# Luggage storage robot arm

## Who needs it and why
An operator of hotel and station cloakrooms runs its machines itself and pays for their repairs. It needs a robot arm that stands on the floor and carries luggage boxes on a lifting fork between a hatch and a ring of lockers.

## Goals
- Payload at the tool face: 50 kg, fork included. Boxes weigh up to 30 kg.
- Lockers face the machine from every side, with their fronts 1.8 to 2.0 m from its middle. The box sleeves lie 0.5 to 2.0 m above the floor.
- A box is at the hatch within 15 s of the call, even half a turn away.
- The fork returns to the same place within 1 mm.
- Later tools must be able to point any way. Air and signal wires must reach the upper arm for them.
- In a power cut the arm holds its box, and afterwards it knows its position.
- If the controls fail at full speed, the machine itself stops its large joints at the end of their travel.
- Any motor can be exchanged on site, with the arm left standing.

## Constraints
- Volume: 500 a year.
- Floor fixing within 800 x 800 mm; at most 1,000 kg in all.
- Supply: three-phase 200 V, 4 kVA. The control cabinet is a separate project.
- Indoors and dry. Cleaners wipe the machine by hand.

## Must fit
- Boxes: 600 mm deep, with two sleeves 32 mm square inside and 268 mm apart.
- Lockers: 750 mm deep inside.
- Tool face: ISO 9409-1-80-6-M8 (50 mm pilot, six M8 on an 80 mm circle, 8 mm pin).

## Cost and maker
- Middle price. Standstill costs the operator more than a small saving on the purchase.
- The maker builds machinery from castings, machined parts and sheet metal. It has no gear grinding and no heat treatment of its own; both are bought in.

## Design

### What the ring of lockers asks

I start at the box. Tines that stand 677 mm out of their blocks carry its whole depth and leave 73 mm to the back of a locker. With the box against the blocks, its middle is 625 mm ahead of the wrist's centre. The fork comes to about 12 kg. I allow 13, so a 50 kg payload leaves 37 kg, or 360 N, for the box. I size for that, not for 30 kg.

With the fork fully in a locker, the wrist's centre is 325 mm short of the front: 1.675 m from the turning axis, and 1.53 m from a shoulder set 145 mm forward. The tines run 116 mm below the wrist. If the arm stood on the floor with its shoulder at 0.54 m, the top sleeves would be √(1.53² + 1.58²) = 2.2 m away. On a 900 mm pedestal the shoulder is at 1.44 m, and the worst case becomes the lowest sleeve, at √(1.53² + 0.82²) = 1.74 m. Links of 870 mm and √(210² + 1025²) = 1,046 mm give 1.92 m. Drawn 50 mm clear of a front at 1.8 m, the wrist is 0.75 m from the axis, and the elbow folds to −66° of its −80°.

Four axes with a level-keeping linkage would serve the boxes, but could not point a later tool up or sideways. I take six. The fork is tilted 25° to the flange, so when forearm and fork are both level the bend joint is not straight. Straight, the roll and twist axes would line up and the arm would lose a direction. That still happens where the forearm slopes 25° down, so there the fork must move straight out from the machine.

### Keeping weight off the wrist

At full stretch the shoulder holds 360 N x 2.54 m = 915 N m for the box, about 280 for the fork and, by estimate, 1,760 for the links: 2,955 N m. Its drive gives 23.5 N m x 153 x 0.85 = 3,056. Moving the bend and twist motors from the elbow to the wrist would add 15 kg x 9.81 x 1.05 m = 154 N m. Even less the 60 or so for the shafts that this saves, it would use up nearly all of the 101 N m in hand. So all three wrist motors sit at the elbow.

The bend motor drives a tube down the forearm, and the twist motor a shaft inside it. A 15 mm shaft over an 885 mm span whirls at about 2,300 rpm, and it must run at 3,540. A small bearing halfway, in a rubber ring, halves the span.

The other drives, need against rating:

- Turning: it lifts nothing. About 580 kg m² at 0.73 rad/s² takes 423 N m, against 1,612.
- Elbow: about 1,050 N m, against 8.3 x 161 x 0.85 = 1,136. At its peak the motor could give 3,189 N m, so the controller must hold it to the 3,062 that the reducer bears.
- Bend: 225 N m for the box and 39 for the fork, against 5.4 x 89 x 0.75 = 360.
- Roll: the same 264 N m with the fork square to the forearm, against 408.
- Twist: a box 100 mm off centre asks 36 N m, against 223.

I buy cycloidal reducers that contain the joint's main bearing, so a casting needs little more there than a face, a spigot seat and screw holes. Motors come with brake and absolute encoder, and a 3.6 V battery keeps the turn counts.

The lower arm stands on one side only. A yoke round the elbow would need a second bearing and would block the motors. Its inner face steps outward, from 103 mm off the middle plane at the shoulder to 177 mm below the elbow, so that the wrist motors swing past.

### Half a turn each way, and its end

To face every locker the turret turns 180° either way. The harness rises through a hollow reducer, with the motor beside the axis on a 30:87 gear pair. A harness outside would wrap round the base. Inside, 1,030 mm of free length takes the twist, 175° a metre.

A fixed stop cannot allow a full 360°, because stop and dog both have width. So the turret's dog pushes a swinging lever across, and the lever lands on one of two steel cups at 181°. At 180°/s the loaded arm carries ½ x 580 x 3.14² = 2.9 kJ. A cup that folds 26 mm takes this at about 115 kN and is then renewed; it costs little beside a reducer. Base and turret are of ductile iron, because the root of a stop lug is strained locally past yield in that blow. The elbow has a sleeved pin that bends at about 80 kN. The shoulder has only polyurethane buffers, for which I found no room to give a long stroke.

### How the pieces are made

At 500 a year, sand casting suits the hollow links. Die-casting tools would not pay, and a welded, cranked arm would need straightening before machining. Castings get 3 mm of stock on machined faces and about 1° of draft. Base, turret and lower arm are iron, since their weight lies low or near the shoulder. Elbow casing, forearm and bend housing are A356, sent out for T6. The pedestal is a 500 mm square tube between two laser-cut plates, and its top is faced after welding. Spur gears are turned and hobbed here, then hardened and ground outside; mitre gears are bought. Harness brackets are folded sheet.

From the turret the harness runs over a tray, up two plates on the lower arm and over two guides at the elbow, outside the arm's sweep. Air and signal wires end at a bracket on the upper arm. The fork's conduit hangs free; its length limits roll to ±180° and twist to ±90° while the fork is on.

Assembly runs upward: base, reducer, centre gear, turret, turning motor, shoulder drive, harness tray, lower arm. The upper arm is built on a bench and bolted on whole. Then come the other brackets, the harness and grease. On site the pedestal is anchored first, the arm bolted to it, and the fork fitted last.

For service every motor lies in the open and comes off with its own gear. On shoulder and elbow the gear is smaller than the shaft seal, which stays in the casting. The brake leaves with the motor, so the joint must be propped first. Adjustable braces that bolt across shoulder and elbow must come with the machine, for at least twice the 2,955 and 1,050 N m of the loaded arm, since its masses are estimates; for a wrist motor the fork comes off first. Pairs of pin holes at each joint restore its zero.

### Against the brief

The model below doesn't yet have two things that I ask for in this text: steel cups at the shoulder's stops, and the service braces with their bolting points. It must not be released before both are in.

Payload: to be tested, and for slow moves only. At full stretch the shoulder needs 2,955 of 3,056 N m and the elbow 1,050 of 1,136, on estimated masses, to be weighed before release. Reach, sleeve heights and facing every side: met, at 1.74 of 1.92 m and ±180°. Tools pointing any way: met, with ±360° of roll and ±125° of bend; straight back along the forearm takes another pose of the arm. Air and wires: met, by an 8 mm hose and a 24-pole socket on the upper arm.

Fifteen seconds: to be tested. In normal moves friction alone must hold the box along the tines, so I allow 0.2 g. A loaded half turn then takes 3.5 s and each slide 1.2 s, about 11.5 s in all.

One millimetre: to be tested. The turning axis's two gear pairs, with 0.18 and 0.12 mm of backlash, come to 0.27 mm at 2.7 m, before the reducers' own play.

Position after a power cut: met by the battery, whose 2 Ah last 10,000 h at 0.2 mA. Holding the box: to be tested, since brakes that stop the arm harder than friction allows would let the box slide along the tines. So each tine has a nose welded on, 4 mm beyond the box and 3 mm high, which the lifted sleeve drops behind. Of the 7 mm of play in the sleeve it leaves the fork 4 mm to enter, so entry and hold are both to be tested. The brakes' torque isn't shown either: at the motors it must exceed 2,955 / 153 = 19.3 N m for the shoulder and 1,050 / 161 = 6.5 for the elbow. Full-speed stops: turning and elbow are calculated for the arm's own energy only. A motor that still pushes adds up to 3,908 N m x 0.21 rad = 0.8 kJ to the turning stop's 2.9, so cup and pin must be recalculated before their crash test. The shoulder misses the target: its buffers take a slow overrun only, and beyond them the arm lands on the turret. The controller's limits and the brake must stop it first. As these can fail too, steel cups that fold must replace the buffers, with the shoulder's travel shortened to make room, at some cost to later tools. Their stroke and force, and whether the lower arm's iron bears them, have to be worked out.

Motor exchange: met by the layout on the turning axis and the wrist, where gears of 80 and 107 mm pass seats of 130 and 110, missed on shoulder and elbow. The braces there need bolting points on turret, lower arm and elbow casing, whose places and strength have to be worked out. Boxes: 25 mm tines 268 mm apart suit the sleeves, but entry with the noses is to be tested. Lockers and tool face: met, with 73 mm to spare in depth and the standard's 50 mm pilot, six M8 on 80 mm and 8 mm pin. Floor fixing: met, 700 of 800 mm square. Mass: met, 850 of 1,000 kg. Supply of 4 kVA: to be tested, since the motors' ratings add up to 10.45 kW and must not all be used at once; the controller's power limit has to be worked out first. Wiping by hand: to be tested. Plates and brackets have their edges chamfered or tumbled, but a few short edges on the castings need deburring by hand. Price: not costed, and due before release.

Three more weak spots are mine. The shoulder seal runs at 11.9 m/s, near the limit for its rubber in grease, so its maker must confirm it. The elbow passes cast faces with only 2 to 3 mm of room, to be checked on the first castings and put right on the pattern. The lower arm's two thick hubs may hide shrinkage, so the first one gets sectioned there.

design.py (build123d, millimetres) builds the pieces and their assembly, and ends with product, the parts list, where each made piece names the folder of its shop programs. Part 1 of 6:

FILE: design.py
"""Six-axis 50 kg handling arm on a pedestal, with a two-tine fork for luggage boxes.

Axes from the floor up: S turret, L shoulder, U elbow, R roll, B bend, T twist.
Each link has a frame of its own: x forward, y to the robot's left, z up.
"""
from functools import cache
from math import acos, asin, atan2, cos, degrees, hypot, pi, radians, sin, tan
from typing import NamedTuple

from build123d import *


# ---------------------------------------------------------------- axes
PEDESTAL_H = 900
SHOULDER_X, SHOULDER_Z = 145, 540
ARM_L = 870
ELBOW_RISE = 210
FOREARM_L = 1025
WRIST_L = 175
FORK_TILT = 25
POSE = {"S": 50.5, "L": -47.5, "U": -48.5, "R": 0, "B": -24, "T": 0}
RANGE = {"S": (-180, 180), "L": (-90, 135), "U": (-80, 206), "R": (-360, 360), "B": (-125, 125), "T": (-360, 360)}
OVERTRAVEL = 1  # degrees from the end of a range to the buffer, on S, L and U

FLOOR = Rot(0, 0, 90)
BASE = FLOOR * Pos(0, 0, PEDESTAL_H)
TURRET = BASE * Rot(0, 0, POSE["S"])
ARM = TURRET * Pos(SHOULDER_X, 0, SHOULDER_Z) * Rot(0, POSE["L"], 0)
CASING = ARM * Pos(0, 0, ARM_L) * Rot(0, -POSE["U"], 0)
FOREARM = CASING * Pos(0, 0, ELBOW_RISE) * Rot(POSE["R"], 0, 0)
HEAD = FOREARM * Pos(FOREARM_L, 0, 0)
WRIST = HEAD * Rot(0, -POSE["B"], 0)
FLANGE = WRIST * Pos(WRIST_L, 0, 0) * Rot(POSE["T"], 0, 0)
FORK = FLANGE * Pos(-WRIST_L, 0, 0) * Rot(0, -FORK_TILT, 0)

# ---------------------------------------------------------------- shop standards
DRAFT = 1
STOCK = 3  # on the machined faces of castings
BLEND = 3  # radius at the root of a cast feature
PILOT_PLAY = 0.04  # off the diameter of a spigot
WIDE_PILOT_PLAY = 0.12  # the same, where a large spigot or its seat is milled
MILLED_PLAY = WIDE_PILOT_PLAY - PILOT_PLAY  # on a milled seat whose spigot is a bought unit's
PRESS, LIGHT_PRESS = 0.02, 0.012  # interference of a bearing's seat or journal (N7, m5), and of one under 30 mm
SLIP, END_FLOAT = 0.02, 0.5  # play of a dowel in its slot or of an outer ring that slides in its seat (G6), and the room behind that ring
GLUE_GAP = 0.1  # off the diameter of what is set in retaining compound
BEARING_GAP = 0.05  # between the parts of a bought unit that turn
LEAD_IN = 0.5
EDGE_BREAK = 0.4  # on the cut edges of pieces too large to tumble; it is drawn on the rims of the flat plates only
PIN_FLOAT = 1  # either way along the slot of a dowel
DRILLED_UNDER = 17  # smaller bores are drilled, unless they are ground
BACKLASH = 0.03  # off the thickness of each tooth, whose flanks are ground to ISO 1328 grade 5 after hardening
SPLINE = {12: (22, 10.5, 9.7), 30: (58, 28.5, 27.7)}  # by shaft: teeth, a hub's bore before it is broached, the neck where the hob runs out
SPLINE_MODULE, RUN_OUT = 0.5, {12: 5, 30: 6.5}  # the neck's length
SHIM = 0.5  # as drawn; each shim is chosen at assembly, from 0.1 to 0.9 in steps of 0.05
FLARE = 3  # length of the cone between two steps
BEND_K = 0.38
R_1_8, R_1_4, R_3_8 = 9.728, 13.157, 16.662  # ISO 7 taper pipe threads; ISO 228 has the same sizes
PITCH = {3: 0.5, 4: 0.7, 5: 0.8, 6: 1, 8: 1.25, 10: 1.5, 12: 1.75, 20: 2.5, R_1_8: 0.907, R_1_4: 1.337, R_3_8: 1.337}
TAP_DRILL = {3: 2.5, 4: 3.3, 5: 4.2, 6: 5, 8: 6.8, 10: 8.5, 12: 10.2, 20: 17.5, R_1_8: 8.8, R_1_4: 11.8, R_3_8: 15.25}
CLEARANCE = {3: 3.4, 4: 4.5, 5: 5.5, 6: 6.6, 8: 9, 10: 11, 12: 13.5, 20: 22}
CAP_HEAD = {3: (5.5, 2.5), 4: (7, 3), 5: (8.5, 4), 6: (10, 5), 8: (13, 6), 10: (16, 8), 12: (18, 10), 20: (30, 17)}  # ISO 4762: head, key
NUT = {4: (7, 3.2), 5: (8, 4.7), 6: (10, 5.2)}  # ISO 4032: across flats, height
COUNTERBORE = {4: 8, 5: 10, 6: 11, 8: 14.5, 10: 17.5, 12: 20, 20: 40}
CIRCLIP = {12: (11.5, 1, 16), 15: (14.4, 1, 17), 17: (16.2, 1, 21.5), 25: (23.9, 1.2, 30.5), 30: (28.6, 1.5, 36.5), 50: (47, 2, 59)}  # DIN 471, and at 15 a snap ring without lugs: groove, thickness, outside
BORE_CLIP = (58, 2, 5, 6.8)  # DIN 472 for a 55 bore: groove, thickness, width at the back, height of the lugs
BEARING = {"6001": (12, 28, 8, 21), "6003": (17, 35, 10, 39), "6006": (30, 55, 13, 116), "6310": (50, 110, 27, 1070),
           "6702": (15, 21, 4, 3.4), "6817": (85, 110, 13, 270), "6901": (12, 24, 6, 10), "6909": (45, 68, 12, 130)}  # bore, outside, width, grams
CUT = Mode.SUBTRACT


# ================================================================ features
# A side is "+X", "-Y" and so on. Points on it are (y, z) across X, (x, z) across Y and (x, y) across Z.
def point(side, level, at=(0, 0)):
    a, b = at
    return Vector(*{"X": (level, a, b), "Y": (a, level, b), "Z": (a, b, level)}[side[-1]])


def sense(side):
    return -1 if side[0] == "-" else 1


def on(side, level=0, at=(0, 0), turn=0):
    """A place on that side, with its z pointing out."""
    return Plane(point(side, level, at), point(side, 0, (1, 0)), point(side, sense(side))).location * Rot(0, 0, turn)


def polar(radius, angle, at=(0, 0)):
    return at[0] + radius * cos(radians(angle)), at[1] + radius * sin(radians(angle))


def bolt_circle(pcd, count, first=0, at=(0, 0)):
    return [polar(pcd / 2, first + 360 * k / count, at) for k in range(count)]


def bolt_groups(first, rows, at=(0, 0)):
    """Three groups of screws, one on each post of a reducer's carrier. rows: (radius, angles)."""
    return [polar(radius, first + 120 * k + a, at) for k in range(3) for radius, angles in rows for a in angles]


def grid(width, height, at=(0, 0)):
    return [(at[0] + i * width / 2, at[1] + j * height / 2) for i, j in ((-1, -1), (1, -1), (1, 1), (-1, 1))]


# An outline is a list of arcs (a, b, radius), anticlockwise and joined by tangents; a hollow arc has a negative radius.
def rect(a0, a1, b0, b1, r=0):
    return [(a0 + r, b0 + r, r), (a1 - r, b0 + r, r), (a1 - r, b1 - r, r), (a0 + r, b1 - r, r)]


def centred(width, height, r=0, at=(0, 0)):
    return rect(at[0] - width / 2, at[0] + width / 2, at[1] - height / 2, at[1] + height / 2, r)


def disc(d, at=(0, 0)):
    return [(*at, d / 2)]


def rounded(corners):
    """The outline through corners (a, b, radius of the rounding)."""
    arcs = []
    for before, (a, b, r), after in zip(corners[-1:] + corners, corners, corners[1:] + corners[:1]):
        into, out = atan2(b - before[1], a - before[0]), atan2(after[1] - b, after[0] - a)
        bend = (out - into + pi) % (2 * pi) - pi
        r = r if bend > 0 else -r
        arcs.append((*polar(r / cos(bend / 2), degrees(into + bend / 2) + 90, (a, b)), r))
    return arcs


def chamfered(width, corner, r, at=(0, 0)):
    """A square with its corners cut off."""
    h, c = width / 2, width / 2 - corner
    return rounded([(at[0] + a, at[1] + b, r) for a, b in ((h, -c), (h, c), (c, h), (-c, h), (-h, c), (-h, -c), (-c, -h), (c, -h))])


def corners_of(outline, inset=0):
    """For each arc: start, middle, end, centre and radius."""
    arcs = [(a, b, r - inset) for a, b, r in outline]
    normals = [degrees(atan2(q[1] - p[1], q[0] - p[0]) - acos((p[2] - q[2]) / hypot(q[0] - p[0], q[1] - p[1]))) for p, q in zip(arcs, arcs[1:] + arcs[:1])]
    out = []
    for (a, b, r), into, away in zip(arcs, normals[-1:] + normals, normals):
        sweep = (away - into) % 360 if r > 0 else -((into - away) % 360)
        out.append((*(polar(r, into + sweep * f, (a, b)) for f in (0, 0.5, 1)), (a, b), r))
    return out


def wire(side, level, outline, inset=0):
    if len(outline) == 1:
        return Wire.make_circle(outline[0][2] - inset, Plane(on(side, level, outline[0][:2])))
    arcs, edges = corners_of(outline, inset), []
    for (start, middle, end, _, r), following in zip(arcs, arcs[1:] + arcs[:1]):
        if r:
            edges.append(Edge.make_three_point_arc(*(point(side, level, p) for p in (start, middle, end))))
        edges.append(Edge.make_line(point(side, level, end), point(side, level, following[0])))
    return Wire(edges)


def prism(side, outline, start, end):
    return Solid.extrude(Face(wire(side, start, outline)), point(side, end - start))


def drafted(side, outline, start, end, parting, edge=0, draft=DRAFT):
    """A cast block, widest at the parting, its far edges rounded."""
    widest = min(max(parting, start), end)
    block = Solid.make_loft([wire(side, v, outline, abs(v - widest) * tan(radians(draft))) for v in sorted({start, widest, end})], ruled=True)
    far = [v for v in (start, end) if v != widest]
    rims = [e for e in block.edges() if any(all(abs(p.dot(point(side, 1)) - v) < 1e-4 for p in (e @ 0, e @ 1)) for v in far)]
    return block.fillet(edge, rims) if edge else block


def revolved(side, profile, at=(0, 0)):
    """profile: corners (radius, level) or (radius, level, rounding) about the axis through at."""
    corners = [(*p, 0)[:3] for p in profile]
    area = sum(p[0] * q[1] - q[0] * p[1] for p, q in zip(corners, corners[1:] + corners[:1]))
    section = Face(wire("Y", 0, rounded(corners if area > 0 else corners[::-1])))
    return Solid.revolve(section, 360, Axis.Z).moved(on(side[-1], 0, at))


def pad(side, outline, start, end, edge=0, mode=Mode.ADD):
    """Extrudes an outline from start to end; edge rounds the rim at the end."""
    block = prism(side, outline, start, end)
    if edge:
        block = block.fillet(edge, [e for e in block.edges() if all(abs(p.dot(point(side, 1)) - end) < 1e-4 for p in (e @ 0, e @ 1))])
    add(block, mode=mode)


def boss(side, d, start, end, at=(0, 0), edge=0, mode=Mode.ADD):
    pad(side, disc(d, at), start, end, edge, mode)


def blend(casting):
    """Rounds the root of the feature that was added last."""
    fillet(casting.edges(Select.NEW), BLEND)


class Holes(NamedTuple):
    """Drilled holes from the face at level. kind: through, blind, reamed, tapped (blind) or threaded (through)."""
    side: str
    level: float
    points: list
    d: float
    depth: float
    kind: str = "through"
    head: tuple = ()  # counterbore: diameter, depth
    above: float = 0  # metal that stands above the face
    sink: float = 0  # diameter of a 90 degree countersink
    tip: float = 140  # angle of the drill's point
    beyond: float = 1  # how much deeper than the reamer the drill goes

    @property
    def drill(self):
        return TAP_DRILL[self.d] if self.kind in ("tapped", "threaded") else self.d - 0.2 if self.kind == "reamed" else self.d

    @property
    def drilled(self):
        return self.depth + (3 * PITCH[self.d] if self.kind == "tapped" else self.beyond if self.kind == "reamed" else 0)

    def solids(self):
        r, top = self.d / 2, self.above + 0.5
        mouth = [(r, top)]
        if self.head:
            mouth = [(self.head[0] / 2, top), (self.head[0] / 2, -self.head[1]), (r, -self.head[1])]
        elif self.sink:
            mouth = [(self.sink / 2 + top, top), (r, r - self.sink / 2)]
        floor = [(r, -self.depth), (0, -self.depth)]
        if self.kind in ("blind", "tapped", "reamed"):
            step = [(self.drill / 2, -self.depth), (self.drill / 2, -self.drilled)] if self.drilled > self.depth else []
            floor = [(r, -self.depth), *step, (0, -self.drilled - self.drill / 2 / tan(radians(self.tip / 2)))]
        hole = revolved("Z", [(0, top), *mouth, *floor])
        return [hole.moved(on(self.side, self.level, p)) for p in self.points]

    def seats(self, lift=0):
        """Where the heads of the screws bear."""
        return [on(self.side, self.level, p) * Pos(0, 0, lift - (self.head[1] if self.head else 0)) for p in self.points]

    def threads(self):
        ends = (self.level, self.level - sense(self.side) * self.depth)
        return [{"male": False, "d": self.d, "pitch": PITCH[self.d], "from": tuple(point(self.side, ends[0], p)), "to": tuple(point(self.side, ends[1], p))} for p in self.points]


def clearance(side, level, points, screw, depth, sunk=0, above=0):
    return Holes(side, level, points, CLEARANCE[screw], depth, "through", (COUNTERBORE[screw], sunk) if sunk else (), above)


def tapped(side, level, points, screw, depth):
    return Holes(side, level, points, screw, depth, "tapped")


def threaded(side, level, points, screw, depth):
    return Holes(side, level, points, screw, depth, "threaded")


class Round(NamedTuple):
    """A round cut from top down to floor. kind: face, pocket, seat (a fit), spot (spot face), groove or back (the rear of a flange)."""
    side: str
    floor: float
    top: float
    d: float
    at: tuple = (0, 0)
    kind: str = "pocket"
    cored: float = 0  # the hole that is there before
    island: float = 0  # a spigot that stays
    lead: float = 0

    def solids(self):
        r, depth, inner = self.d / 2, abs(self.top - self.floor), self.island / 2
        mouth = [(r, depth - self.lead), (r + self.lead, depth)] if self.lead else [(r, depth)]
        return [revolved("Z", [(inner, 0), (r, 0), *mouth, (inner, depth)]).moved(on(self.side, self.floor, self.at))]


def facing(side, level, d, at=(0, 0), cored=0, stock=STOCK + 2):
    return Round(side, level, level + sense(side) * stock, d, at, "face", cored)


def seat(side, floor, top, d, at=(0, 0), cored=0, lead=0):
    return Round(side, floor, top, d, at, "seat", cored, lead=lead)


class Slot(NamedTuple):
    """A straight cut with round ends, from top down to floor."""
    side: str
    floor: float
    top: float
    start: tuple
    end: tuple
    width: float
    closed_fit: bool = False  # it is finished all round

    def solids(self):
        return [prism(self.side, [(*self.start, self.width / 2), (*self.end, self.width / 2)], self.floor, self.top)]


def pin_slot(side, level, at, pin, depth):
    """A dowel's slot, which points at the spigot: the spigot alone centres, and the dowel only clocks."""
    ends = (polar(way * PIN_FLOAT, degrees(atan2(at[1], at[0])), at) for way in (-1, 1))
    return Slot(side, level - sense(side) * depth, level, *ends, pin + SLIP, closed_fit=True)


def machine(*cuts):
    """Takes the cuts off the piece that is being built."""
    for cut in cuts:
        add(cut.solids(), mode=CUT)


class Key(NamedTuple):
    """DIN 6885 A: width, height, length, and the depth of its seat in the shaft."""
    w: float
    h: float
    l: float
    depth: float

    def seat(self, shaft, middle):
        return Slot("+X", shaft / 2 - self.depth, shaft / 2 + 1, (0, middle - (self.l - self.w) / 2), (0, middle + (self.l - self.w) / 2), self.w)

    def place(self, shaft, middle):
        return on("+X", shaft / 2 - self.depth, (0, middle), 90)

    def reach(self, shaft):
        return shaft / 2 - self.depth + self.h + 0.3


class Teeth(NamedTuple):
    module: float
    count: int
    start: float = 0
    end: float = 0
    thinned: float = BACKLASH

    @property
    def tip(self):
        return self.module * (self.count + 2)


def flank(module, count, thinned=BACKLASH):
    """Radius and half angle of a 20 degree involute tooth: root, start of the involute, middle, tip."""
    pitch = module * count / 2
    base, root, tip = pitch * cos(radians(20)), pitch - 1.25 * module, pitch + module
    involute = lambda r: tan(acos(min(base / r, 1))) - acos(min(base / r, 1))
    thickness = module * pi / 2 - thinned
    half = lambda r: degrees(thickness / (2 * pitch) + involute(pitch) - involute(r))
    low = max(base, pitch - module)
    return [(root, half(low) + degrees(0.2 * module / root)), *((r, half(r)) for r in (low, (low + tip) / 2, tip + 0.05))]


def spline(start=0, end=0, shaft=12):
    """Involute spline. With three quarters of its teeth bearing, a wrist motor's 14.2 N m press the flanks with 21 MPa on a 12 mm shaft, and with 2 on the 30 mm tube."""
    return Teeth(SPLINE_MODULE, SPLINE[shaft][0], start, end)


def neck(shoulder, way, shaft=12):
    """The groove between a shoulder and the spline that lies toward way."""
    return (SPLINE[shaft][2], *sorted((shoulder, shoulder + way * RUN_OUT[shaft])))


def spline_bore(shaft):
    """Corners of the hole in a hub that fits the spline, flank on flank."""
    count, bore, _ = SPLINE[shaft]
    _, (r0, a0), middle, tip = flank(SPLINE_MODULE, count, BACKLASH / 2)
    foot = (bore / 2, a0 + (middle[1] - a0) * (bore / 2 - r0) / (middle[0] - r0))
    return [polar(r, 360 * k / count + way * a) for k in range(count) for way in (-1, 1) for r, a in (foot, middle, tip)[::-way]]


def tooth_gap(rising, falling, beyond):
    """The gap between two flanks, each given from root to tip."""
    flanks = [e for f in (rising, falling) for e in (Edge.make_line(f[0], f[1]), Edge.make_three_point_arc(*f[1:]))]
    return Wire([*flanks, Edge.make_line(rising[0], falling[0]), Edge.make_line(rising[-1], beyond), Edge.make_line(beyond, falling[-1])])


def hob(teeth):
    """Cuts spur teeth; the first stands on +x."""
    side, step = flank(teeth.module, teeth.count, teeth.thinned), 360 / teeth.count
    at = lambda r, angle: Vector(*polar(r, angle), teeth.start)
    gap = Face(tooth_gap([at(r, a) for r, a in side], [at(r, step - a) for r, a in side], at(teeth.tip / 2 + 1, step / 2)))
    gap = Solid.extrude(gap, Vector(0, 0, teeth.end - teeth.start))
    add([gap.moved(Rot(0, 0, step * k)) for k in range(teeth.count)], mode=CUT)


class Turned(NamedTuple):
    """A turned piece along z from start. outside and inside: steps (diameter, up to z). grooves: (diameter, from, to)."""
    start: float
    outside: list
    inside: list = ()
    grooves: list = ()
    ground: tuple = ()  # diameters that are ground after hardening
    teeth: list = ()
    keyway: tuple = ()  # key, bore, from, to
    cuts: list = ()
    relief: tuple = ()  # a groove in a blind bore, where the keyway's tool runs out: diameter, from, to
    splined: int = 0  # the shaft whose spline the bore fits
    narrow: tuple = ()  # z of shoulders that need their whole width, and so have no lead-in
    flared: tuple = ()  # z where a step begins with a cone: a pin's root, the lead-in of a shrink seat

    @property
    def end(self):
        return self.outside[-1][1]

    def contour(self, inside=False):
        """Corners (radius, z) along the outside or the bore, with a lead-in at each turned edge."""
        steps, out, corners = self.inside if inside else self.outside, -1 if inside else 1, []
        for k, (d, to) in enumerate(steps):
            begin = steps[k - 1][1] if k else self.start
            drilled = inside and d < DRILLED_UNDER and d not in self.ground
            before, after = (not drilled and (out * (d - steps[i][0]) > 1.5 if 0 <= i < len(steps) else True) for i in (k - 1, k + 1))
            root = [(min(d / 2 + FLARE, steps[k - 1][0] / 2), begin), (d / 2, begin + FLARE)] if begin in self.flared and not inside else [(d / 2, begin)]
            corners += [(d / 2 - out * LEAD_IN, begin), (d / 2, begin + LEAD_IN)] if before and begin not in self.narrow else root
            corners += [(d / 2, to - LEAD_IN), (d / 2 - out * LEAD_IN, to)] if after and to not in self.narrow else [(d / 2, to)]
        return corners


def turn(piece):
    """Builds a turned piece: blank, grooves, teeth, keyway, holes."""
    bore = piece.contour(inside=True) or [(0, piece.start), (0, piece.end)]
    revolve(Face(Wire.make_polygon([(r, 0, z) for r, z in piece.contour() + bore[::-1]])), Axis.Z)
    widest = max(d for d, _ in piece.outside)
    for d, start, end in piece.grooves:
        add(revolved("Z", [(d / 2, start), (widest, start), (widest, end), (d / 2, end)]), mode=CUT)
    for teeth in piece.teeth:
        hob(teeth)
    if piece.keyway:
        key, d, start, end = piece.keyway
        pad("Z", rect(0, key.reach(d), -key.w / 2, key.w / 2), start, end, mode=CUT)
    if piece.relief:
        boss("Z", *piece.relief, mode=CUT)
    if piece.splined:
        pad("Z", [(*p, 0) for p in spline_bore(piece.splined)], piece.start, piece.end, mode=CUT)
    machine(*piece.cuts)


def clip_groove(shaft, face, way):
    """The groove of a circlip that lies against face, on the side toward way."""
    groove, thickness, _ = CIRCLIP[shaft]
    return (groove, *sorted((face, face + way * (thickness + 0.1))))


class Sheet(NamedTuple):
    """A sheet piece whose first leg lies on XY along +x. legs: lengths to the sharp corners of the underside.
    angles: the bends between them, positive upward. corners: (leg, along, across, rounding). holes: (leg, along, across, d)."""
    t: float
    legs: list
    angles: list
    corners: list
    holes: list = ()

    def setback(self, k):
        return self.t * (2 if self.angles[k] > 0 else 1) * tan(radians(abs(self.angles[k]) / 2))

    def allowance(self, k):
        return radians(abs(self.angles[k])) * self.t * (1 + BEND_K)

    def flat(self, leg, along):
        return along + sum(self.legs[k] - 2 * self.setback(k) + self.allowance(k) for k in range(leg))

    def blank(self):
        return rounded([(self.flat(leg, along), across, r) for leg, along, across, r in self.corners])

    def place(self, leg, along=0, across=0, top=False):
        """A place on the underside of a leg, or on top of it; z points toward the top."""
        place = Location()
        for k in range(leg):
            place = place * Pos(self.legs[k], 0, 0) * Rot(0, -self.angles[k], 0)
        return place * Pos(along, across, self.t * top)


def strip(t, width, legs, angles, holes=()):
    last, h = len(legs) - 1, width / 2
    return Sheet(t, legs, angles, [(0, 0, -h, 4), (last, legs[-1], -h, 4), (last, legs[-1], h, 4), (0, 0, h, 4)], holes)


def fold(sheet):
    """Builds a sheet piece from its blank; the inside radius of each bend is one thickness."""
    blank, t, last = prism("Z", sheet.blank(), 0, sheet.t), sheet.t, len(sheet.legs) - 1
    between = lambda x0, x1: blank & prism("Z", rect(x0, x1, -1000, 1000), -1, t + 1)
    for k, length in enumerate(sheet.legs):
        x = sheet.flat(k, 0)
        start, end = x + (sheet.setback(k - 1) if k else -1000), x + length + (-sheet.setback(k) if k < last else 1000)
        add(between(start, end).moved(sheet.place(k) * Pos(-x, 0, 0)))
        if k < last:
            span, angle = between(end - 0.01, end).bounding_box(), sheet.angles[k]
            section = Face(wire("X", end - x, rect(span.min.Y, span.max.Y, 0, t)))
            axis = Axis((end - x, 0, 2 * t if angle > 0 else -t), (0, -1 if angle > 0 else 1, 0))
            add(Solid.revolve(section, abs(angle), axis).moved(sheet.place(k)))
    holes = [prism("Z", disc(d), -1, t + 1).moved(sheet.place(leg, along, across)) for leg, along, across, d in sheet.holes]
    if holes:
        add(holes, mode=CUT)


class Frame(NamedTuple):
    """A servo motor's frame. The flange's face is z = 0 and the shaft points to +z."""
    square: float
    flange: float
    pilot: float
    pilot_h: float
    pcd: float
    screw: int
    shaft: float
    shoulder: float
    shaft_end: float
    key: Key
    end_screw: int
    cap: float  # diameter of the encoder's cap
    cap_h: float
    socket: float  # thread of the power socket
    eye: int = 0  # thread of the boss for an eyebolt


LARGE = Frame(180, 18, 114.3, 3.2, 200, 12, 35, 12, 79, Key(10, 8, 50, 5), 8, 88, 38, 40, 8)
SMALL = Frame(130, 12, 110, 6, 145, 8, 19, 18, 58, Key(6, 6, 28, 3.5), 6, 80, 30, 22)
MOTOR = {"S": (LARGE, 168), "L": (LARGE, 200), "U": (SMALL._replace(socket=28), 198), "Wrist": (SMALL, 162)}  # frame, length without the cap
ENCODER_SOCKET, SOCKET_H, SOCKET_BACK = 14, 9, 42


def key_middle(frame):
    return (frame.shoulder + frame.shaft_end) / 2 + 2


def motor_bolts(frame, at=(0, 0)):
    return bolt_circle(frame.pcd, 4, 45, at)


def power_socket(frame, length):
    return on("+Y", frame.square / 2 + 6, (0, SOCKET_BACK - length))


def encoder_socket(frame, length):
    return on("+Y", frame.cap / 2 + 4, (0, -length - frame.cap_h / 2))


def rotor_profile(frame, length, gap=0):
    """Shaft, magnet stack, brake disc and encoder disc."""
    journal, stack, brake = frame.shaft / 2 + 4 + gap, 0.27 * frame.square + 10 * gap, 0.33 * frame.square + 10 * gap
    return [(journal, -24 + gap), (stack, -24 + gap), (stack, 58 - length - gap), (journal, 58 - length - gap), (journal, 32 - length + gap), (brake, 32 - length + gap),
            (brake, 24 - length - gap), (6 + gap, 24 - length - gap), (6 + gap, -length - 12 + gap), (24 + gap, -length - 12 + gap), (24 + gap, -length - 14 - gap), (0, -length - 14 - gap)]


MOTOR_SEAL = (SMALL.shaft + 8, 42, 7)  # in the nose of a motor that faces a grease bath: shaft, outside, width


def make_motor(frame, length, sealed=False):
    square, brake = frame.square, 0.42 * length - length
    stator = chamfered(square - 4, 0.285 * square, 0.2 * square)
    with BuildPart() as motor:
        pad("Z", chamfered(square, 0.07 * square, 5), -frame.flange, 0)
        boss("Z", frame.pilot - PILOT_PLAY, 0, frame.pilot_h)
        pad("Z", stator, -frame.flange, brake, edge=3)
        boss("Z", square - 18, brake, brake - 4)
        pad("Z", chamfered(square - 12, 0.27 * square, 0.1 * square), brake - 4, -length, edge=7)  # brake
        boss("Z", frame.cap, -length, -length - frame.cap_h, edge=7)  # encoder
        pad("Y", centred(frame.socket + 18, frame.socket + 18, 4, (0, SOCKET_BACK - length)), square / 2 - 14, square / 2 + 6)
        pad("Y", centred(24, frame.cap_h - 10, 3, (0, -length - frame.cap_h / 2)), frame.cap / 2 - 6, frame.cap / 2 + 4)
        for place, d in ((power_socket(frame, length), frame.socket), (encoder_socket(frame, length), ENCODER_SOCKET)):
            add(prism("Z", disc(d), -1, SOCKET_H).moved(place))
        add([prism("Z", disc(9, p), -length - 4, 1 - length) for p in bolt_circle(frame.cap + 18, 4, 45)])  # heads of the tie screws
        for at in bolt_circle(frame.cap, 2):
            boss("Z", 11, -length, -length - 12, at)  # the cap's ears and screws
            boss("Z", 7, -length - 12, -length - 15, at, edge=1)
        for z in (-frame.flange - 12, brake + 14):  # seams between the stator and its end shields
            add(prism("Z", centred(square, square), z - 0.6, z + 0.6) - prism("Z", [(a, b, r - 0.8) for a, b, r in stator], z - 1, z + 1), mode=CUT)
        if frame.eye:
            boss("Y", 22, 6 - square / 2, -square / 2 - 4, (0, brake + 34), edge=2)
            machine(tapped("-Y", -square / 2 - 4, [(0, brake + 34)], frame.eye, 12))
        add(revolved("Z", [(0, 9), (frame.shaft / 2 + 4 + BEARING_GAP, 9), *rotor_profile(frame, length, BEARING_GAP)]), mode=CUT)
        machine(clearance("+Z", 0, motor_bolts(frame), frame.screw, frame.flange + 1))
        if sealed:
            machine(seat("+Z", frame.pilot_h - MOTOR_SEAL[2], frame.pilot_h, MOTOR_SEAL[1], lead=LEAD_IN))
            machine(Holes("-Y", -frame.square / 2, [(0, -frame.flange / 2)], 3.3, frame.square / 2))  # leak-check hole between seal and brake
    return motor.part


def shaft_thread(frame):
    return tapped("+Z", frame.shaft_end, [(0, 0)], frame.end_screw, 2.5 * frame.end_screw)


def make_rotor(frame, length):
    r, end = frame.shaft / 2 - 0.01, frame.shaft_end
    with BuildPart() as rotor:
        add(revolved("Z", [(0, end), (r - 1, end), (r, end - 1), (r, frame.shoulder), (frame.shaft / 2 + 4, frame.shoulder), *rotor_profile(frame, length)]))
        machine(frame.key.seat(frame.shaft, key_middle(frame)), shaft_thread(frame))
    return rotor.part


def plug_length(thread):
    return 1.2 * thread + 14


@cache
def make_plug(thread):
    """A keyed round plug with its coupling ring."""
    r, length = thread / 2, plug_length(thread)
    with BuildPart() as plug:
        add(revolved("Z", [(r, 0), (r + 4, 0), (r + 4, 13, 1), (r + 1, 13), (r + 1, length - 8), (r - 2, length), (0, length), (0, SOCKET_H + 1), (r, SOCKET_H + 1)]))
    return plug.part


class Reducer(NamedTuple):
    """A cycloidal reducer with its main bearing. The case's mounting face is z = 0 and the output points to +z."""
    case: list  # outside of the case (radius, z)
    race: list  # where case and output meet (radius, z)
    output: list  # the rest of the output's section
    case_holes: Holes
    output_holes: Holes
    ratio: int  # turns of the input or the cranks for one of the output
    spur: Teeth = None
    pinion: int = 0  # teeth of the gear that drives the cranks
    posts: float = 0  # direction of the first post of the carrier
    crank_d: float = 0
    dowel: Holes = None  # in the output's face
    drain: Holes = None  # in the case's skirt

    @property
    def face(self):
        return max(z for _, z in self.output)

    def cranks(self):
        return bolt_circle(self.spur.module * (self.spur.count + self.pinion), 3, self.posts + 60)


S_MOTOR_WAY = 112  # direction of the S motor from the S axis
L_POSTS, U_POSTS = 90, 270
L_BOLTS = [(115, (-24, -12, 0, 12, 24)), (88, (-8, 8))]
U_BOLTS = [(80, (-22.5, -7.5, 7.5, 22.5)), (58, (0,))]
S_HOLLOW, CENTRE_BEARING = 74, "6817"
CENTRE_JOURNAL, CENTRE_SEAT, CENTRE_W = BEARING[CENTRE_BEARING][0] + PRESS, BEARING[CENTRE_BEARING][1] + SLIP, BEARING[CENTRE_BEARING][2]
S_REDUCER = Reducer([(150.5, -51), (150.5, -15), (154.98, -15), (154.98, 0), (174, 0), (174, 16), (155, 16), (155, 39)],
                    [(142.98, 39), (142.98, 5), (139.5, 5), (139.5, -10), (142.98, -10), (142.98, -51)],
                    [(S_HOLLOW / 2, -51), (S_HOLLOW / 2, 7), (51, 7), (51, 10), (CENTRE_SEAT / 2, 10), (CENTRE_SEAT / 2, 22), (56, 23), (64, 23), (64, 49), (142.98, 49)],
                    clearance("+Z", 16, bolt_circle(330, 16, 11.25), 10, 17), clearance("-Z", -51, bolt_groups(S_MOTOR_WAY + 60, [(130, (-30, -10, 10, 30))]), 12, 101),
                    60, Teeth(2, 36, 27, 45), 60, S_MOTOR_WAY + 60, 36, drain=threaded("-X", -150, [(0, -40)], R_1_4, 7.5))
L_REDUCER = Reducer([(130, -49), (130, -15), (134.98, -15), (134.98, 0), (162.5, 0), (162.5, 20), (140, 20), (140, 36)],
                    [(134.98, 36), (134.98, 12), (120, 12), (120, -38), (124, -38), (124, -49)], [(28, -49), (28, 45), (134.98, 45)],
                    clearance("+Z", 20, bolt_circle(300, 16, 11.25), 12, 21), tapped("+Z", 45, bolt_groups(L_POSTS, L_BOLTS), 12, 21),
                    40, Teeth(1.5, 76, 22, 40), 20, L_POSTS, 40)
U_REDUCER = Reducer([(95, -32), (95, -14), (99.98, -14), (99.98, 0), (125, 0), (125, 16), (103, 16), (103, 32)],
                    [(94.98, 32), (94.98, 22), (85, 22), (85, 13), (69.6, 13), (69.6, -9), (85, -9), (85, -22), (89, -22), (89, -32)], [(18, -32), (18, 54), (94.98, 54)],
                    clearance("+Z", 16, bolt_circle(228, 12, 15), 10, 17), tapped("+Z", 54, bolt_groups(U_POSTS, U_BOLTS), 10, 18),
                    40, Teeth(1.25, 64, 31, 45), 16, U_POSTS, 28)
R_REDUCER = Reducer([(69.98, -10), (69.98, 0), (92.5, 0), (92.5, 22), (75, 22), (75, 48)],
                    [(64.98, 48), (64.98, 28), (61, 28), (61, 16), (64.98, 16), (64.98, -10)],
                    [(30.05, -10), (30.05, 5), (34, 5), (34, 25), (30.05, 25), (30.05, 56), (64.98, 56)],
                    clearance("+Z", 22, bolt_circle(170, 16, 11.25), 6, 23), tapped("+Z", 56, bolt_circle(108, 18), 8, 16), 59)
B_REDUCER = Reducer([(23, 5), (23, -5), (44.98, -5), (44.98, 0), (72.5, 0), (72.5, 30)],
                    [(54.98, 30), (54.98, 22), (51, 22), (51, 14), (54.98, 14), (54.98, 5)],
                    [(12.05, 5), (12.05, 14), (17, 14), (17, 28), (12.05, 28), (12.05, 37), (0, 37), (0, 46), (54.98, 46)],
                    clearance("+Z", 30, bolt_circle(128, 12, 15), 6, 31), tapped("+Z", 46, bolt_circle(84, 12), 6, 13), 89)
T_PIN = (6, 12)  # clocks the tool flange on the reducer
T_REDUCER = Reducer([(10.05, -18), (10.05, -28), (49, -28), (49, -10), (49.98, -10), (49.98, 0), (62, 0), (62, 12)],
                    [(39.98, 12), (39.98, -2), (36.5, -2), (36.5, -10), (39.98, -10), (39.98, -18)],
                    [(10.05, -18), (10.05, -16), (17, -16), (17, 0), (0, 0), (0, 17), (39.98, 17)],
                    clearance("+Z", 12, bolt_circle(111, 12, 15), 5, 13), tapped("+Z", 17, bolt_circle(64, 12, 15), 6, 12), 59,
                    dowel=Holes("+Z", 17, [(0, 19.5)], T_PIN[0], 6.5, "reamed"))


def make_reducer_case(unit):
    with BuildPart() as case:
        add(revolved("Z", [*unit.case, *((r + BEARING_GAP, z) for r, z in unit.race)]))
        machine(unit.case_holes)
        if unit.drain:
            machine(*open_port(unit.drain.side, unit.drain.level, *unit.drain.points, unit.drain.d, unit.drain.depth))
    return case.part


def crank_profile(unit, gap=0):
    r, top = unit.crank_d / 2 + gap, unit.spur.start
    return [(r, top), (r, top - 16 + gap), (r + 4, top - 16 + gap), (r + 4, top - 42 - gap), (r, top - 42 - gap), (r, top - 56 - gap), (0, top - 56 - gap)]


def make_reducer_output(unit):
    with BuildPart() as output:
        add(revolved("Z", [*unit.race, *unit.output]))
        if unit.spur:
            for at in unit.cranks():
                boss("Z", unit.spur.tip + 3, unit.spur.start - 3, unit.face, at, mode=CUT)
                add(revolved("Z", [(0, unit.spur.start), *crank_profile(unit, BEARING_GAP)], at), mode=CUT)
        machine(unit.output_holes)
        if unit.dowel:
            machine(unit.dowel)
        if unit.drain:
            (_, level), rim = unit.drain.points[0], unit.race[-1][0]
            passage = prism("Z", disc(12, (rim - 16, 0)), level - 6, unit.face) + prism("X", disc(10, (0, level)), rim - 16, rim)
            add([passage.moved(Rot(0, 0, unit.posts + 60 + 120 * k)) for k in range(3)], mode=CUT)
            add(revolved("Z", rect(rim - 4, rim + 1, level - 6, level + 6)), mode=CUT)
    return output.part


def make_crank(unit):
    with BuildPart() as crank:
        boss("Z", unit.spur.tip, unit.spur.start, unit.spur.end)
        hob(unit.spur)
        add(revolved("Z", [(0, unit.spur.start), *crank_profile(unit)]))
    return crank.part


R_INPUT_TAPS = threaded("-Z", -30, bolt_circle(68, 6), 5, 10)
B_INPUT_TAPS = tapped("-Z", -8, bolt_circle(30, 4, 45), 4, 9)


def make_r_input():
    with BuildPart() as shaft:
        add(revolved("Z", [(22, -33), (24.98, -33), (24.98, -30), (40, -30), (40, -20), (30, -20), (30, 5.05), (33.5, 5.05), (33.5, 24.95), (30, 24.95), (30, 50), (22, 50)]))
        machine(R_INPUT_TAPS)
    return shaft.part


def make_b_input():
    with BuildPart() as shaft:
        add(revolved("Z", [(0, -13), (7.99, -13), (7.99, -8), (22, -8), (22, 4), (12, 4), (12, 14.05), (16.5, 14.05), (16.5, 27.95), (12, 27.95), (12, 36), (0, 36)]))
        machine(B_INPUT_TAPS)
    return shaft.part


def make_t_input():
    with BuildPart() as shaft:
        turn(T_INPUT)
    return shaft.part


class Mitre(NamedTuple):
    """A stock mitre gear. The apex of its pitch cone is the origin, and it lies toward +z."""
    module: float
    count: int
    toe: float  # size of the teeth at their small end, as a share of the large end
    front: float
    back: float
    hub: float
    hub_end: float
    bore: float


T_MITRE = Mitre(1.5, 24, 0.72, 12.5, 21, 16, 27, SPLINE[12][1])
B_PINION = Mitre(2, 32, 0.78, 27, 36, 38, 49.5, SPLINE[30][1])
B_GEAR = Mitre(2, 32, 0.78, 29, 36, 44, 37.5, 16)
# A shim behind each mitre gear sets it to the apex within 0.03, by backlash and tooth contact; a second one takes up the play under its circlip.
MITRE_SEAT, MITRE_CLIP = T_MITRE.hub_end + SHIM, T_MITRE.front - SHIM
B_GEAR_HOLES = clearance("-Z", B_GEAR.front, B_INPUT_TAPS.points, 4, 10)


def make_mitre(gear, holes=None, splined=0):
    pitch, step, virtual = gear.module * gear.count / 2, 360 / gear.count, gear.count / cos(pi / 4)
    cone = lambda rise, share=1: (share * (pitch + rise * cos(pi / 4)), share * (pitch - rise * cos(pi / 4)))  # a point of the back cone
    side = [(r - gear.module * virtual / 2, a / cos(pi / 4)) for r, a in flank(gear.module, virtual)]
    at = lambda rise, angle, z: Vector(*polar(cone(rise)[0] * z / cone(rise)[1], angle), z)
    tip, under = gear.module, -1.6 * gear.module
    with BuildPart() as mitre:
        add(revolved("Z", [(gear.bore / 2, gear.front), (cone(under, gear.toe)[0] - 1, gear.front), cone(under, gear.toe), cone(tip, gear.toe), cone(tip), cone(under),
                           (cone(under)[0] - 1, gear.back), (gear.hub / 2, gear.back), (gear.hub / 2, gear.hub_end), (gear.bore / 2, gear.hub_end)]))
        gap = Solid.make_loft([tooth_gap([at(r, a, z) for r, a in side], [at(r, step - a, z) for r, a in side], at(tip + 0.5, step / 2, z)) for z in (0.55 * pitch, 1.15 * pitch)], ruled=True)
        add([gap.moved(Rot(0, 0, step * k)) for k in range(gear.count)], mode=CUT)
        if splined:
            pad("Z", [(*p, 0) for p in spline_bore(splined)], 0, gear.hub_end, mode=CUT)
            boss("Z", splined + 0.4, gear.hub_end - 1, gear.hub_end, mode=CUT)  # clears the shim's land when the shim is thin
        if holes:
            machine(holes)
    return mitre.part


@cache
def make_ring(bore, outside, width):
    """Washers, shims, spacers and bearing rings."""
    with BuildPart() as ring:
        with BuildSketch():
            Circle(outside / 2)
            Circle(bore / 2, mode=CUT)
        extrude(amount=width)
    return ring.part


def make_inner_ring(number):
    bore, outside, width, _ = BEARING[number]
    with BuildPart() as ring:
        turn(Turned(0, [(bore + 0.32 * (outside - bore), width)], [(bore, width)]))
    return ring.part


def make_outer_ring(number):
    bore, outside, width, _ = BEARING[number]
    with BuildPart() as ring:
        turn(Turned(0, [(outside, width)], [(bore + 0.32 * (outside - bore) + 0.5, width)]))
    return ring.part


def make_seal(shaft, outside, width):
    r, o = shaft / 2, outside / 2
    with BuildPart() as seal:
        add(revolved("Z", [(r + 2, 0), (o - 0.5, 0), (o, 0.7), (o, width), (o - 2, width), (o - 2, 2), (r + 3, 2), (r + 3, width - 0.5), (r + 1.5, width - 0.5), (r, 0.7 * width), (r + 1.5, 2)]))
    return seal.part


@cache
def make_circlip(shaft):
    groove, thickness, outside = CIRCLIP[shaft]
    with BuildPart() as clip:
        with BuildSketch():
            Circle(outside / 2)
            Circle(groove / 2, mode=CUT)
            with Locations((-outside / 2, 0)):
                Rectangle(outside, 0.12 * shaft, mode=CUT)
        extrude(amount=thickness)
    return clip.part


def make_bore_circlip():
    groove, thickness, back, lug = BORE_CLIP
    with BuildPart() as clip:
        with BuildSketch():
            Circle(groove / 2)
            with Locations((0, -0.2 * back)):
                Circle(groove / 2 - 0.8 * back, mode=CUT)
            with PolarLocations((groove - lug) / 2 - 0.3, 2, 255, 60):
                Circle(lug / 2)
                Circle(1.25, mode=CUT)  # for the pliers
            with Locations((0, -groove / 2)):
                Rectangle(8, 4 * lug, mode=CUT)
        extrude(amount=thickness)
    return clip.part


@cache
def make_key(key):
    with BuildPart() as part:
        with BuildSketch():
            SlotOverall(key.l, key.w)
        extrude(amount=key.h)
    return part.part


def hexagon(across_flats):
    return [(*p, 0) for p in bolt_circle(across_flats / cos(pi / 6), 6)]


@cache
def make_cap_screw(d, length):
    head, key = CAP_HEAD[d]
    with BuildPart() as screw:
        add(revolved("Z", [(0, -length), (d / 2 - 0.4, -length), (d / 2, 0.4 - length), (d / 2, 0), (head / 2, 0), (head / 2, 0.9 * d), (head / 2 - 0.1 * d, d), (0, d)]))
        pad("Z", hexagon(key), 0.45 * d, d, mode=CUT)
    return screw.part


@cache
def make_flat_screw(d, length):
    with BuildPart() as screw:
        add(revolved("Z", [(0, -length), (d / 2, -length), (d / 2, -0.62 * d), (1.12 * d, 0), (0, 0)]))
        pad("Z", hexagon(0.67 * d), -0.4 * d, 0, mode=CUT)
    return screw.part


@cache
def make_nut(d):
    flats, height = NUT[d]
    with BuildPart() as nut:
        pad("Z", hexagon(flats), 0, height)
        boss("Z", d, 0, height, mode=CUT)
    return nut.part


def make_dowel(d, length):
    with BuildPart() as dowel:
        add(revolved("Z", [(0, 0), (0.4 * d, 0), (d / 2, 0.1 * d), (d / 2, length - 0.1 * d), (0.4 * d, length), (0, length)]))
    return dowel.part


BUFFER_D, BUFFER_STUD, BUFFER_STUD_L = 40, 10, 20


def make_buffer(height):
    """A round polyurethane buffer with a stud."""
    with BuildPart() as buffer:
        boss("Z", BUFFER_D, 0, height, edge=3)
        boss("Z", BUFFER_STUD, -BUFFER_STUD_L, 0)
    return buffer.part


def home_hole(side, level, at, depth=8):
    """One of the two holes beside a joint that stand in line at its zero, where the two pins of a gauge bridge them."""
    return Holes(side, level, [at], 6, depth, "reamed", above=1, tip=118, beyond=0)


GREASE_PLUG_L = 8


@cache
def make_grease_plug(thread):
    with BuildPart() as plug:
        boss("Z", thread, -GREASE_PLUG_L, 0)
        pad("Z", hexagon(round(thread / 2)), -5, 0, mode=CUT)
    return plug.part


PUSH_IN = {8: (16, 13.8, 26.5, 6), 12: (20, 19.8, 31.5, 8.5)}  # G1/4 fittings by tube: across flats, body, length, orifice
PUSH_IN_THREAD = 7


def make_push_in_fitting(tube):
    flats, body, length, orifice = PUSH_IN[tube]
    with BuildPart() as fitting:
        boss("Z", R_1_4, -PUSH_IN_THREAD, 0)
        pad("Z", hexagon(flats), 0, 5.5)
        boss("Z", body, 5.5, length - 3, edge=1)
        boss("Z", tube + 3, length - 3, length)  # release collar
        boss("Z", tube, 7, length, mode=CUT)
        pad("Z", hexagon(orifice), -PUSH_IN_THREAD, 7, mode=CUT)  # takes a key
    return fitting.part


def open_port(side, level, at, thread, wall):
    """A spot-faced taper port, tapped through a wall."""
    return [Round(side, level, level + sense(side) * 12, round(thread) + 9, at, "spot"), threaded(side, level, [at], thread, wall)]


def grease_port(side, level, points, thread, depth):
    """A spot-faced taper port and the passage behind it."""
    spots = [Round(side, level, level + sense(side) * 12, round(thread) + 9, p, "spot") for p in points]
    return [*spots, Holes(side, level, points, 6, depth), tapped(side, level, points, thread, GREASE_PLUG_L + 2)]


# ================================================================ pedestal
COLUMN, COLUMN_WALL, COLUMN_R = 500, 12, 36
TOP_PLATE, TOP_T, TOP_R, TOP_STOCK = 550, 23, 10, 2  # the stock is milled off after welding, which leaves the top flat within 0.1
FLOOR_PLATE, FLOOR_T, FLOOR_R = 700, 20, 20
COLUMN_H = PEDESTAL_H - TOP_T - FLOOR_T
ANCHORS = grid(610, 610) + bolt_circle(610, 4)
FOOT_BOLTS = grid(390, 320) + grid(240, 390)
TOP_TAPS = threaded("+Z", TOP_T, FOOT_BOLTS, 20, TOP_T + 1)
FOOT_DOWELS, FOOT_PIN = [(50, -208), (50, 208)], (12, 40)
TOP_DOWELS = Holes("+Z", TOP_T, FOOT_DOWELS, FOOT_PIN[0], 17, "reamed", sink=FOOT_PIN[0] + 1, tip=118, beyond=0)
VENT_D = 60


def make_floor_plate():
    with BuildPart() as plate:
        with BuildSketch():
            RectangleRounded(FLOOR_PLATE, FLOOR_PLATE, FLOOR_R)
            Circle(VENT_D / 2, mode=CUT)
            with Locations(*ANCHORS):
                Circle(CLEARANCE[20] / 2, mode=CUT)
        extrude(amount=FLOOR_T)
        chamfer([edge for face in plate.faces().filter_by(Axis.Z) for edge in face.outer_wire().edges()], EDGE_BREAK)
    return plate.part


def make_column():
    with BuildPart() as column:
        with BuildSketch():
            RectangleRounded(COLUMN, COLUMN, COLUMN_R)
            RectangleRounded(COLUMN - 2 * COLUMN_WALL, COLUMN - 2 * COLUMN_WALL, COLUMN_R - COLUMN_WALL, mode=CUT)
        extrude(amount=COLUMN_H)
    return column.part


def make_top_plate():
    with BuildPart() as plate:
        with BuildSketch():
            RectangleRounded(TOP_PLATE, TOP_PLATE, TOP_R)
        extrude(amount=TOP_T)
        chamfer(plate.faces().filter_by(Axis.Z).edges(), EDGE_BREAK)
        machine(TOP_TAPS, TOP_DOWELS)
    return plate.part


# ================================================================ base (drawn along z, parted at the floor of the box)
FOOT, FOOT_H = 455, 28
FOOT_OUTLINE = centred(FOOT, FOOT, 22)
BASE_TOP, BASE_PARTING = 211, 10
BASE_RIM_D, BASE_RIM_BORE = 348, 304  # as cast
BOX_BACK, BOX_FRONT, BOX_W, BOX_TOP, BOX_WALL = -381, -222, 286, 218, 12
BOX_PLAN, BOX_EDGE, BOX_DRAFT = rect(BOX_BACK - STOCK - 6, BOX_FRONT, -BOX_W / 2 - 4.5, BOX_W / 2 + 4.5, 12), 6, 1.2
BOX_MIDDLE = (BASE_PARTING + BOX_TOP) / 2
BOX_MOUTH = centred(232, 160, 12, (0, BOX_MIDDLE))
PANEL_SCREWS = [(y, BOX_MIDDLE + z) for y in (-129, 0, 129) for z in (-92, 0, 92) if y or z]
# The turret's dog swings a lever against one of two steel cups. A cup bears the drive's peak (24 kN) without yielding. In a crash it folds by 26 mm at about 115 kN,
# which takes the 2.9 kJ of the loaded arm at full speed and reach within 12 degrees; then it is renewed. The dog sees 100 kN, the lever's pin 27
LEVER_PIVOT, LEVER_Z, LEVER_L, LEVER_W, LEVER_T = (-345, 0), 221, 148, 40, 25
LEVER_PIN_D, LEVER_PIN_SEAT, LEVER_COLLAR = 25, 35, 3
DOG_AT, DOG_D, DOG_SEAT = (205, 0), 40, 338
DOG_END = polar(DOG_AT[0], 180 - OVERTRAVEL, (-LEVER_PIVOT[0], 0))  # from the pivot, where the lever meets a cup
LEVER_SWING = degrees(atan2(DOG_END[1], DOG_END[0]) + asin((DOG_D + LEVER_W) / 2 / hypot(*DOG_END)))
CUP_D, CUP_WALL, CUP_L, CUP_STUD_L, CUP_ALONG = 28, 4, 45, 14, 112
S_BUFFER = Turned(-CUP_STUD_L, [(BUFFER_STUD, 0), (CUP_D, CUP_L)], [(4, 3), (CUP_D - 2 * CUP_WALL, CUP_L)], [(7.7, -3, 0)])
STOP_BACK, STOP_IN, STOP_OUT, STOP_TOP = -298, 66, 131, 258
STOP_ROOF = 44  # depth of the beam under them


def on_lug(side, along, off=0):
    """A point on the face of a stop's lug, along the lever as it lies on that side's cup; off is toward the lever."""
    return polar(LEVER_W / 2 + CUP_L - off, side * (LEVER_SWING + 90), polar(along, side * LEVER_SWING, LEVER_PIVOT))

S_BUFFERS = [Pos(*on_lug(side, CUP_ALONG), LEVER_Z + LEVER_COLLAR + LEVER_T / 2) * Rot(0, 0, side * LEVER_SWING) * Rot(side * 90, 0, 0) for side in (-1, 1)]
S_BUFFER_TAP = tapped("+Z", 0, [(0, 0)], BUFFER_STUD, CUP_STUD_L + 3)
LEVER_SEAT = Holes("+Z", LEVER_Z, [LEVER_PIVOT], LEVER_PIN_D, LEVER_PIN_SEAT + 2, "reamed")
# The harness is clamped to a bracket in the neck, whose two screws are reached through the mouth of the box
CLAMP_X, CLAMP_Z, CLAMP_SPAN = BOX_FRONT - BOX_WALL, 52, 192
CLAMP_SCREWS = [(side * CLAMP_SPAN / 2, CLAMP_Z) for side in (-1, 1)]
CLAMP_SEATS = [Round("-X", CLAMP_X, CLAMP_X - 4, 30, p, "spot") for p in CLAMP_SCREWS]
CLAMP_BAR_TAPS = tapped("-X", CLAMP_X, CLAMP_SCREWS, 6, 13)
BASE_HOME = home_hole("+Y", 175, (0, 198))
EARTH_STUD, EARTH_SEAT = (-330, -100), BOX_TOP - 1
BASE_BOLT_HOLES = clearance("+Z", FOOT_H, FOOT_BOLTS, 20, FOOT_H + 1, above=3)
JACK_HOLES = [(205, -90), (205, 90), (-50, -208), (-50, 208)]  # for levelling screws
JACK_TAPS, JACK_RELIEFS = threaded("+Z", FOOT_H + 2, JACK_HOLES, 10, FOOT_H + 3), Holes("-Z", 0, JACK_HOLES, 16, 6, "blind", tip=118)
BASE_CUTS = [
    JACK_TAPS, JACK_RELIEFS,
    *(Slot("-Z", 0, -STOCK - 2, (-FOOT / 2 - 45, y), (FOOT / 2 + 45, y), 80) for y in range(-195, 196, 65)),
    Holes("-Z", 0, FOOT_DOWELS, FOOT_PIN[0], FOOT_H + 3, "reamed", sink=FOOT_PIN[0] + 2), *CLAMP_SEATS, CLAMP_BAR_TAPS,
    *(Slot("+Z", BOX_TOP + BLEND + 0.5, STOP_TOP + 1, on_lug(side, CUP_ALONG - 15, 8), on_lug(side, CUP_ALONG + 32, 8), 16) for side in (-1, 1)),  # the cups' seats
    facing("+Z", BASE_TOP, 360, cored=290), seat("+Z", BASE_TOP - 18, BASE_TOP, 310.3, cored=304, lead=1),
    tapped("+Z", BASE_TOP, S_REDUCER.case_holes.points, 10, 22),
    *(Round("+Z", FOOT_H, FOOT_H + 8, COUNTERBORE[20], p, "spot") for p in FOOT_BOLTS), BASE_BOLT_HOLES,
    Round("+Z", LEVER_Z, LEVER_Z + 6, 50, LEVER_PIVOT, "spot"), LEVER_SEAT,
    Round("+Z", EARTH_SEAT, BOX_TOP + 2, 14, EARTH_STUD, "spot"), threaded("+Z", EARTH_SEAT, [EARTH_STUD], 5, BOX_WALL),
    Slot("-X", BOX_BACK, BOX_BACK - STOCK - 1, (-190, BOX_MIDDLE - 70), (190, BOX_MIDDLE - 70), 80),
    Slot("-X", BOX_BACK, BOX_BACK - STOCK - 1, (-190, BOX_MIDDLE), (190, BOX_MIDDLE), 80),
    Slot("-X", BOX_BACK, BOX_BACK - STOCK - 1, (-190, BOX_MIDDLE + 70), (190, BOX_MIDDLE + 70), 80),
    tapped("-X", BOX_BACK, PANEL_SCREWS, 5, 11)]


@cache
def base_body():
    with BuildPart() as base:
        add(drafted("Z", FOOT_OUTLINE, -STOCK, FOOT_H + 2, BASE_PARTING, edge=3))
        add(revolved("Z", [(0, 20), (197, 20), (196, FOOT_H + 2.5), (186, FOOT_H + 3, 7), (175.5, 180), (BASE_RIM_D / 2, BASE_TOP + STOCK), (0, BASE_TOP + STOCK)]))
        rib = Solid.make_loft([wire("Z", z, [(120, 0, r), (reach - r, 0, r)]) for z, reach, r in ((20, 224, 14), (182, 178, 10))], ruled=True)
        add([rib.moved(Rot(0, 0, 45 + 90 * k)) for k in range(4)])
        add(drafted("Z", BOX_PLAN, BASE_PARTING, BOX_TOP, BASE_PARTING, edge=BOX_EDGE, draft=BOX_DRAFT)
            & prism("Z", rect(BOX_BACK - STOCK, 0, -200, 200), 0, 300))
        add(drafted("Z", rect(BOX_FRONT - 30, -110, -104, 104, 14), BASE_PARTING + 2, 196, BASE_PARTING, edge=8))  # neck
        add(drafted("Z", disc(46, LEVER_PIVOT), BOX_TOP - 4, LEVER_Z + STOCK, 0, draft=3))
        blend(base)
        for side in (-1, 1):
            rear, front = (on_lug(side, CUP_ALONG + along, STOCK) for along in (-25, 22))
            corners = [(STOP_BACK, side * STOP_IN), (rear[0] + 2, side * STOP_IN), rear, front, (front[0], side * STOP_OUT), (STOP_BACK, side * STOP_OUT)][::side]
            add(drafted("Z", rounded([(*p, 5) for p in corners]), BOX_TOP - 8, STOP_TOP, 0, edge=3))
            blend(base)
    return base.part


@cache
def base_room():
    with BuildPart() as room:
        add(revolved("Z", [(0, -STOCK - 1), (172, -STOCK - 1), (170, 30), (160, 172, 8), (BASE_RIM_BORE / 2, 182), (BASE_RIM_BORE / 2, BASE_TOP + STOCK + 1), (0, BASE_TOP + STOCK + 1)]))
        pad("X", centred(BOX_W - 2 * BOX_WALL, BOX_TOP - BASE_PARTING - 2 * BOX_WALL, 10, (0, BOX_MIDDLE)), BOX_BACK + 18, BOX_FRONT - BOX_WALL - 2, edge=6)
        pad("X", BOX_MOUTH, BOX_BACK - STOCK - 1, BOX_BACK + 20)
        pad("X", rect(-88, 88, 34, 170, 14), BOX_FRONT - 20, -100)
        pad("Y", rect(-212, -140, 150, 184, 10), -15, 15)  # clears the reducer's drain
        pad("Z", rect(LEVER_PIVOT[0] - 21, BOX_FRONT - 40, -30, 30, 14), LEVER_Z - LEVER_PIN_SEAT, BOX_TOP, mode=CUT)  # rib that holds the lever's pin
        pad("Y", rect(STOP_BACK - 2, BOX_FRONT, BOX_TOP - STOP_ROOF, BOX_TOP + 10, 10), -BOX_W / 2, BOX_W / 2, mode=CUT)  # beam under the stop's lugs
    return room.part


def make_base():
    with BuildPart() as base:
        add(base_body())
        add(base_room(), mode=CUT)
        machine(*BASE_CUTS, BASE_HOME)
        add([S_BUFFER_TAP.solids()[0].moved(place) for place in S_BUFFERS], mode=CUT)
    return base.part


LEVER_OUTLINE = [(0, 0, LEVER_W / 2), (LEVER_L, 0, LEVER_W / 2)]
LEVER_BORE = Holes("+Z", LEVER_T, [(0, 0)], LEVER_PIN_D, LEVER_T + 2, "reamed", sink=LEVER_PIN_D + 1)
LEVER_CLIP_Z = LEVER_COLLAR + LEVER_T + 1.5
LEVER_PIN = Turned(-LEVER_PIN_SEAT, [(LEVER_PIN_D + 0.05, 0), (34, LEVER_COLLAR), (LEVER_PIN_D - 0.08, LEVER_CLIP_Z + 4.5)], grooves=[clip_groove(LEVER_PIN_D, LEVER_CLIP_Z, 1)])


def make_stop_lever():
    """The turret's dog swings it against one of two buffers, just past 180 degrees either way."""
    with BuildPart() as lever:
        pad("Z", LEVER_OUTLINE, 0, LEVER_T)
        machine(LEVER_BORE)
    return lever.part


def make_lever_pin():
    with BuildPart() as pin:
        turn(LEVER_PIN)
    return pin.part


def make_s_buffer():
    with BuildPart() as cup:
        turn(S_BUFFER)
    return cup.part


# ---------------------------------------------------------------- connector panel (seen from behind: x to the right, y up, z outward)
GASKET_T, GASKET_FITTED, SPACER_D = 3, 2, 9  # spacers round the screws set the foam's squeeze
PANEL_T, PANEL_H = 3, BOX_TOP - BASE_PARTING
PANEL = BASE * on("-X", BOX_BACK - GASKET_FITTED, (0, BOX_MIDDLE), 180)
PANEL_HOLES = [(y, z - BOX_MIDDLE) for y, z in PANEL_SCREWS]
COVER_T = 1.5
FIELDBUS_AT = (-72, 17)
COVERS = {"Blank cover": ((-81, 66), 44, 42), "Fieldbus plate": (FIELDBUS_AT, 83, 49), "Fieldbus cover": (FIELDBUS_AT, 63, 42)}  # middle, width, height
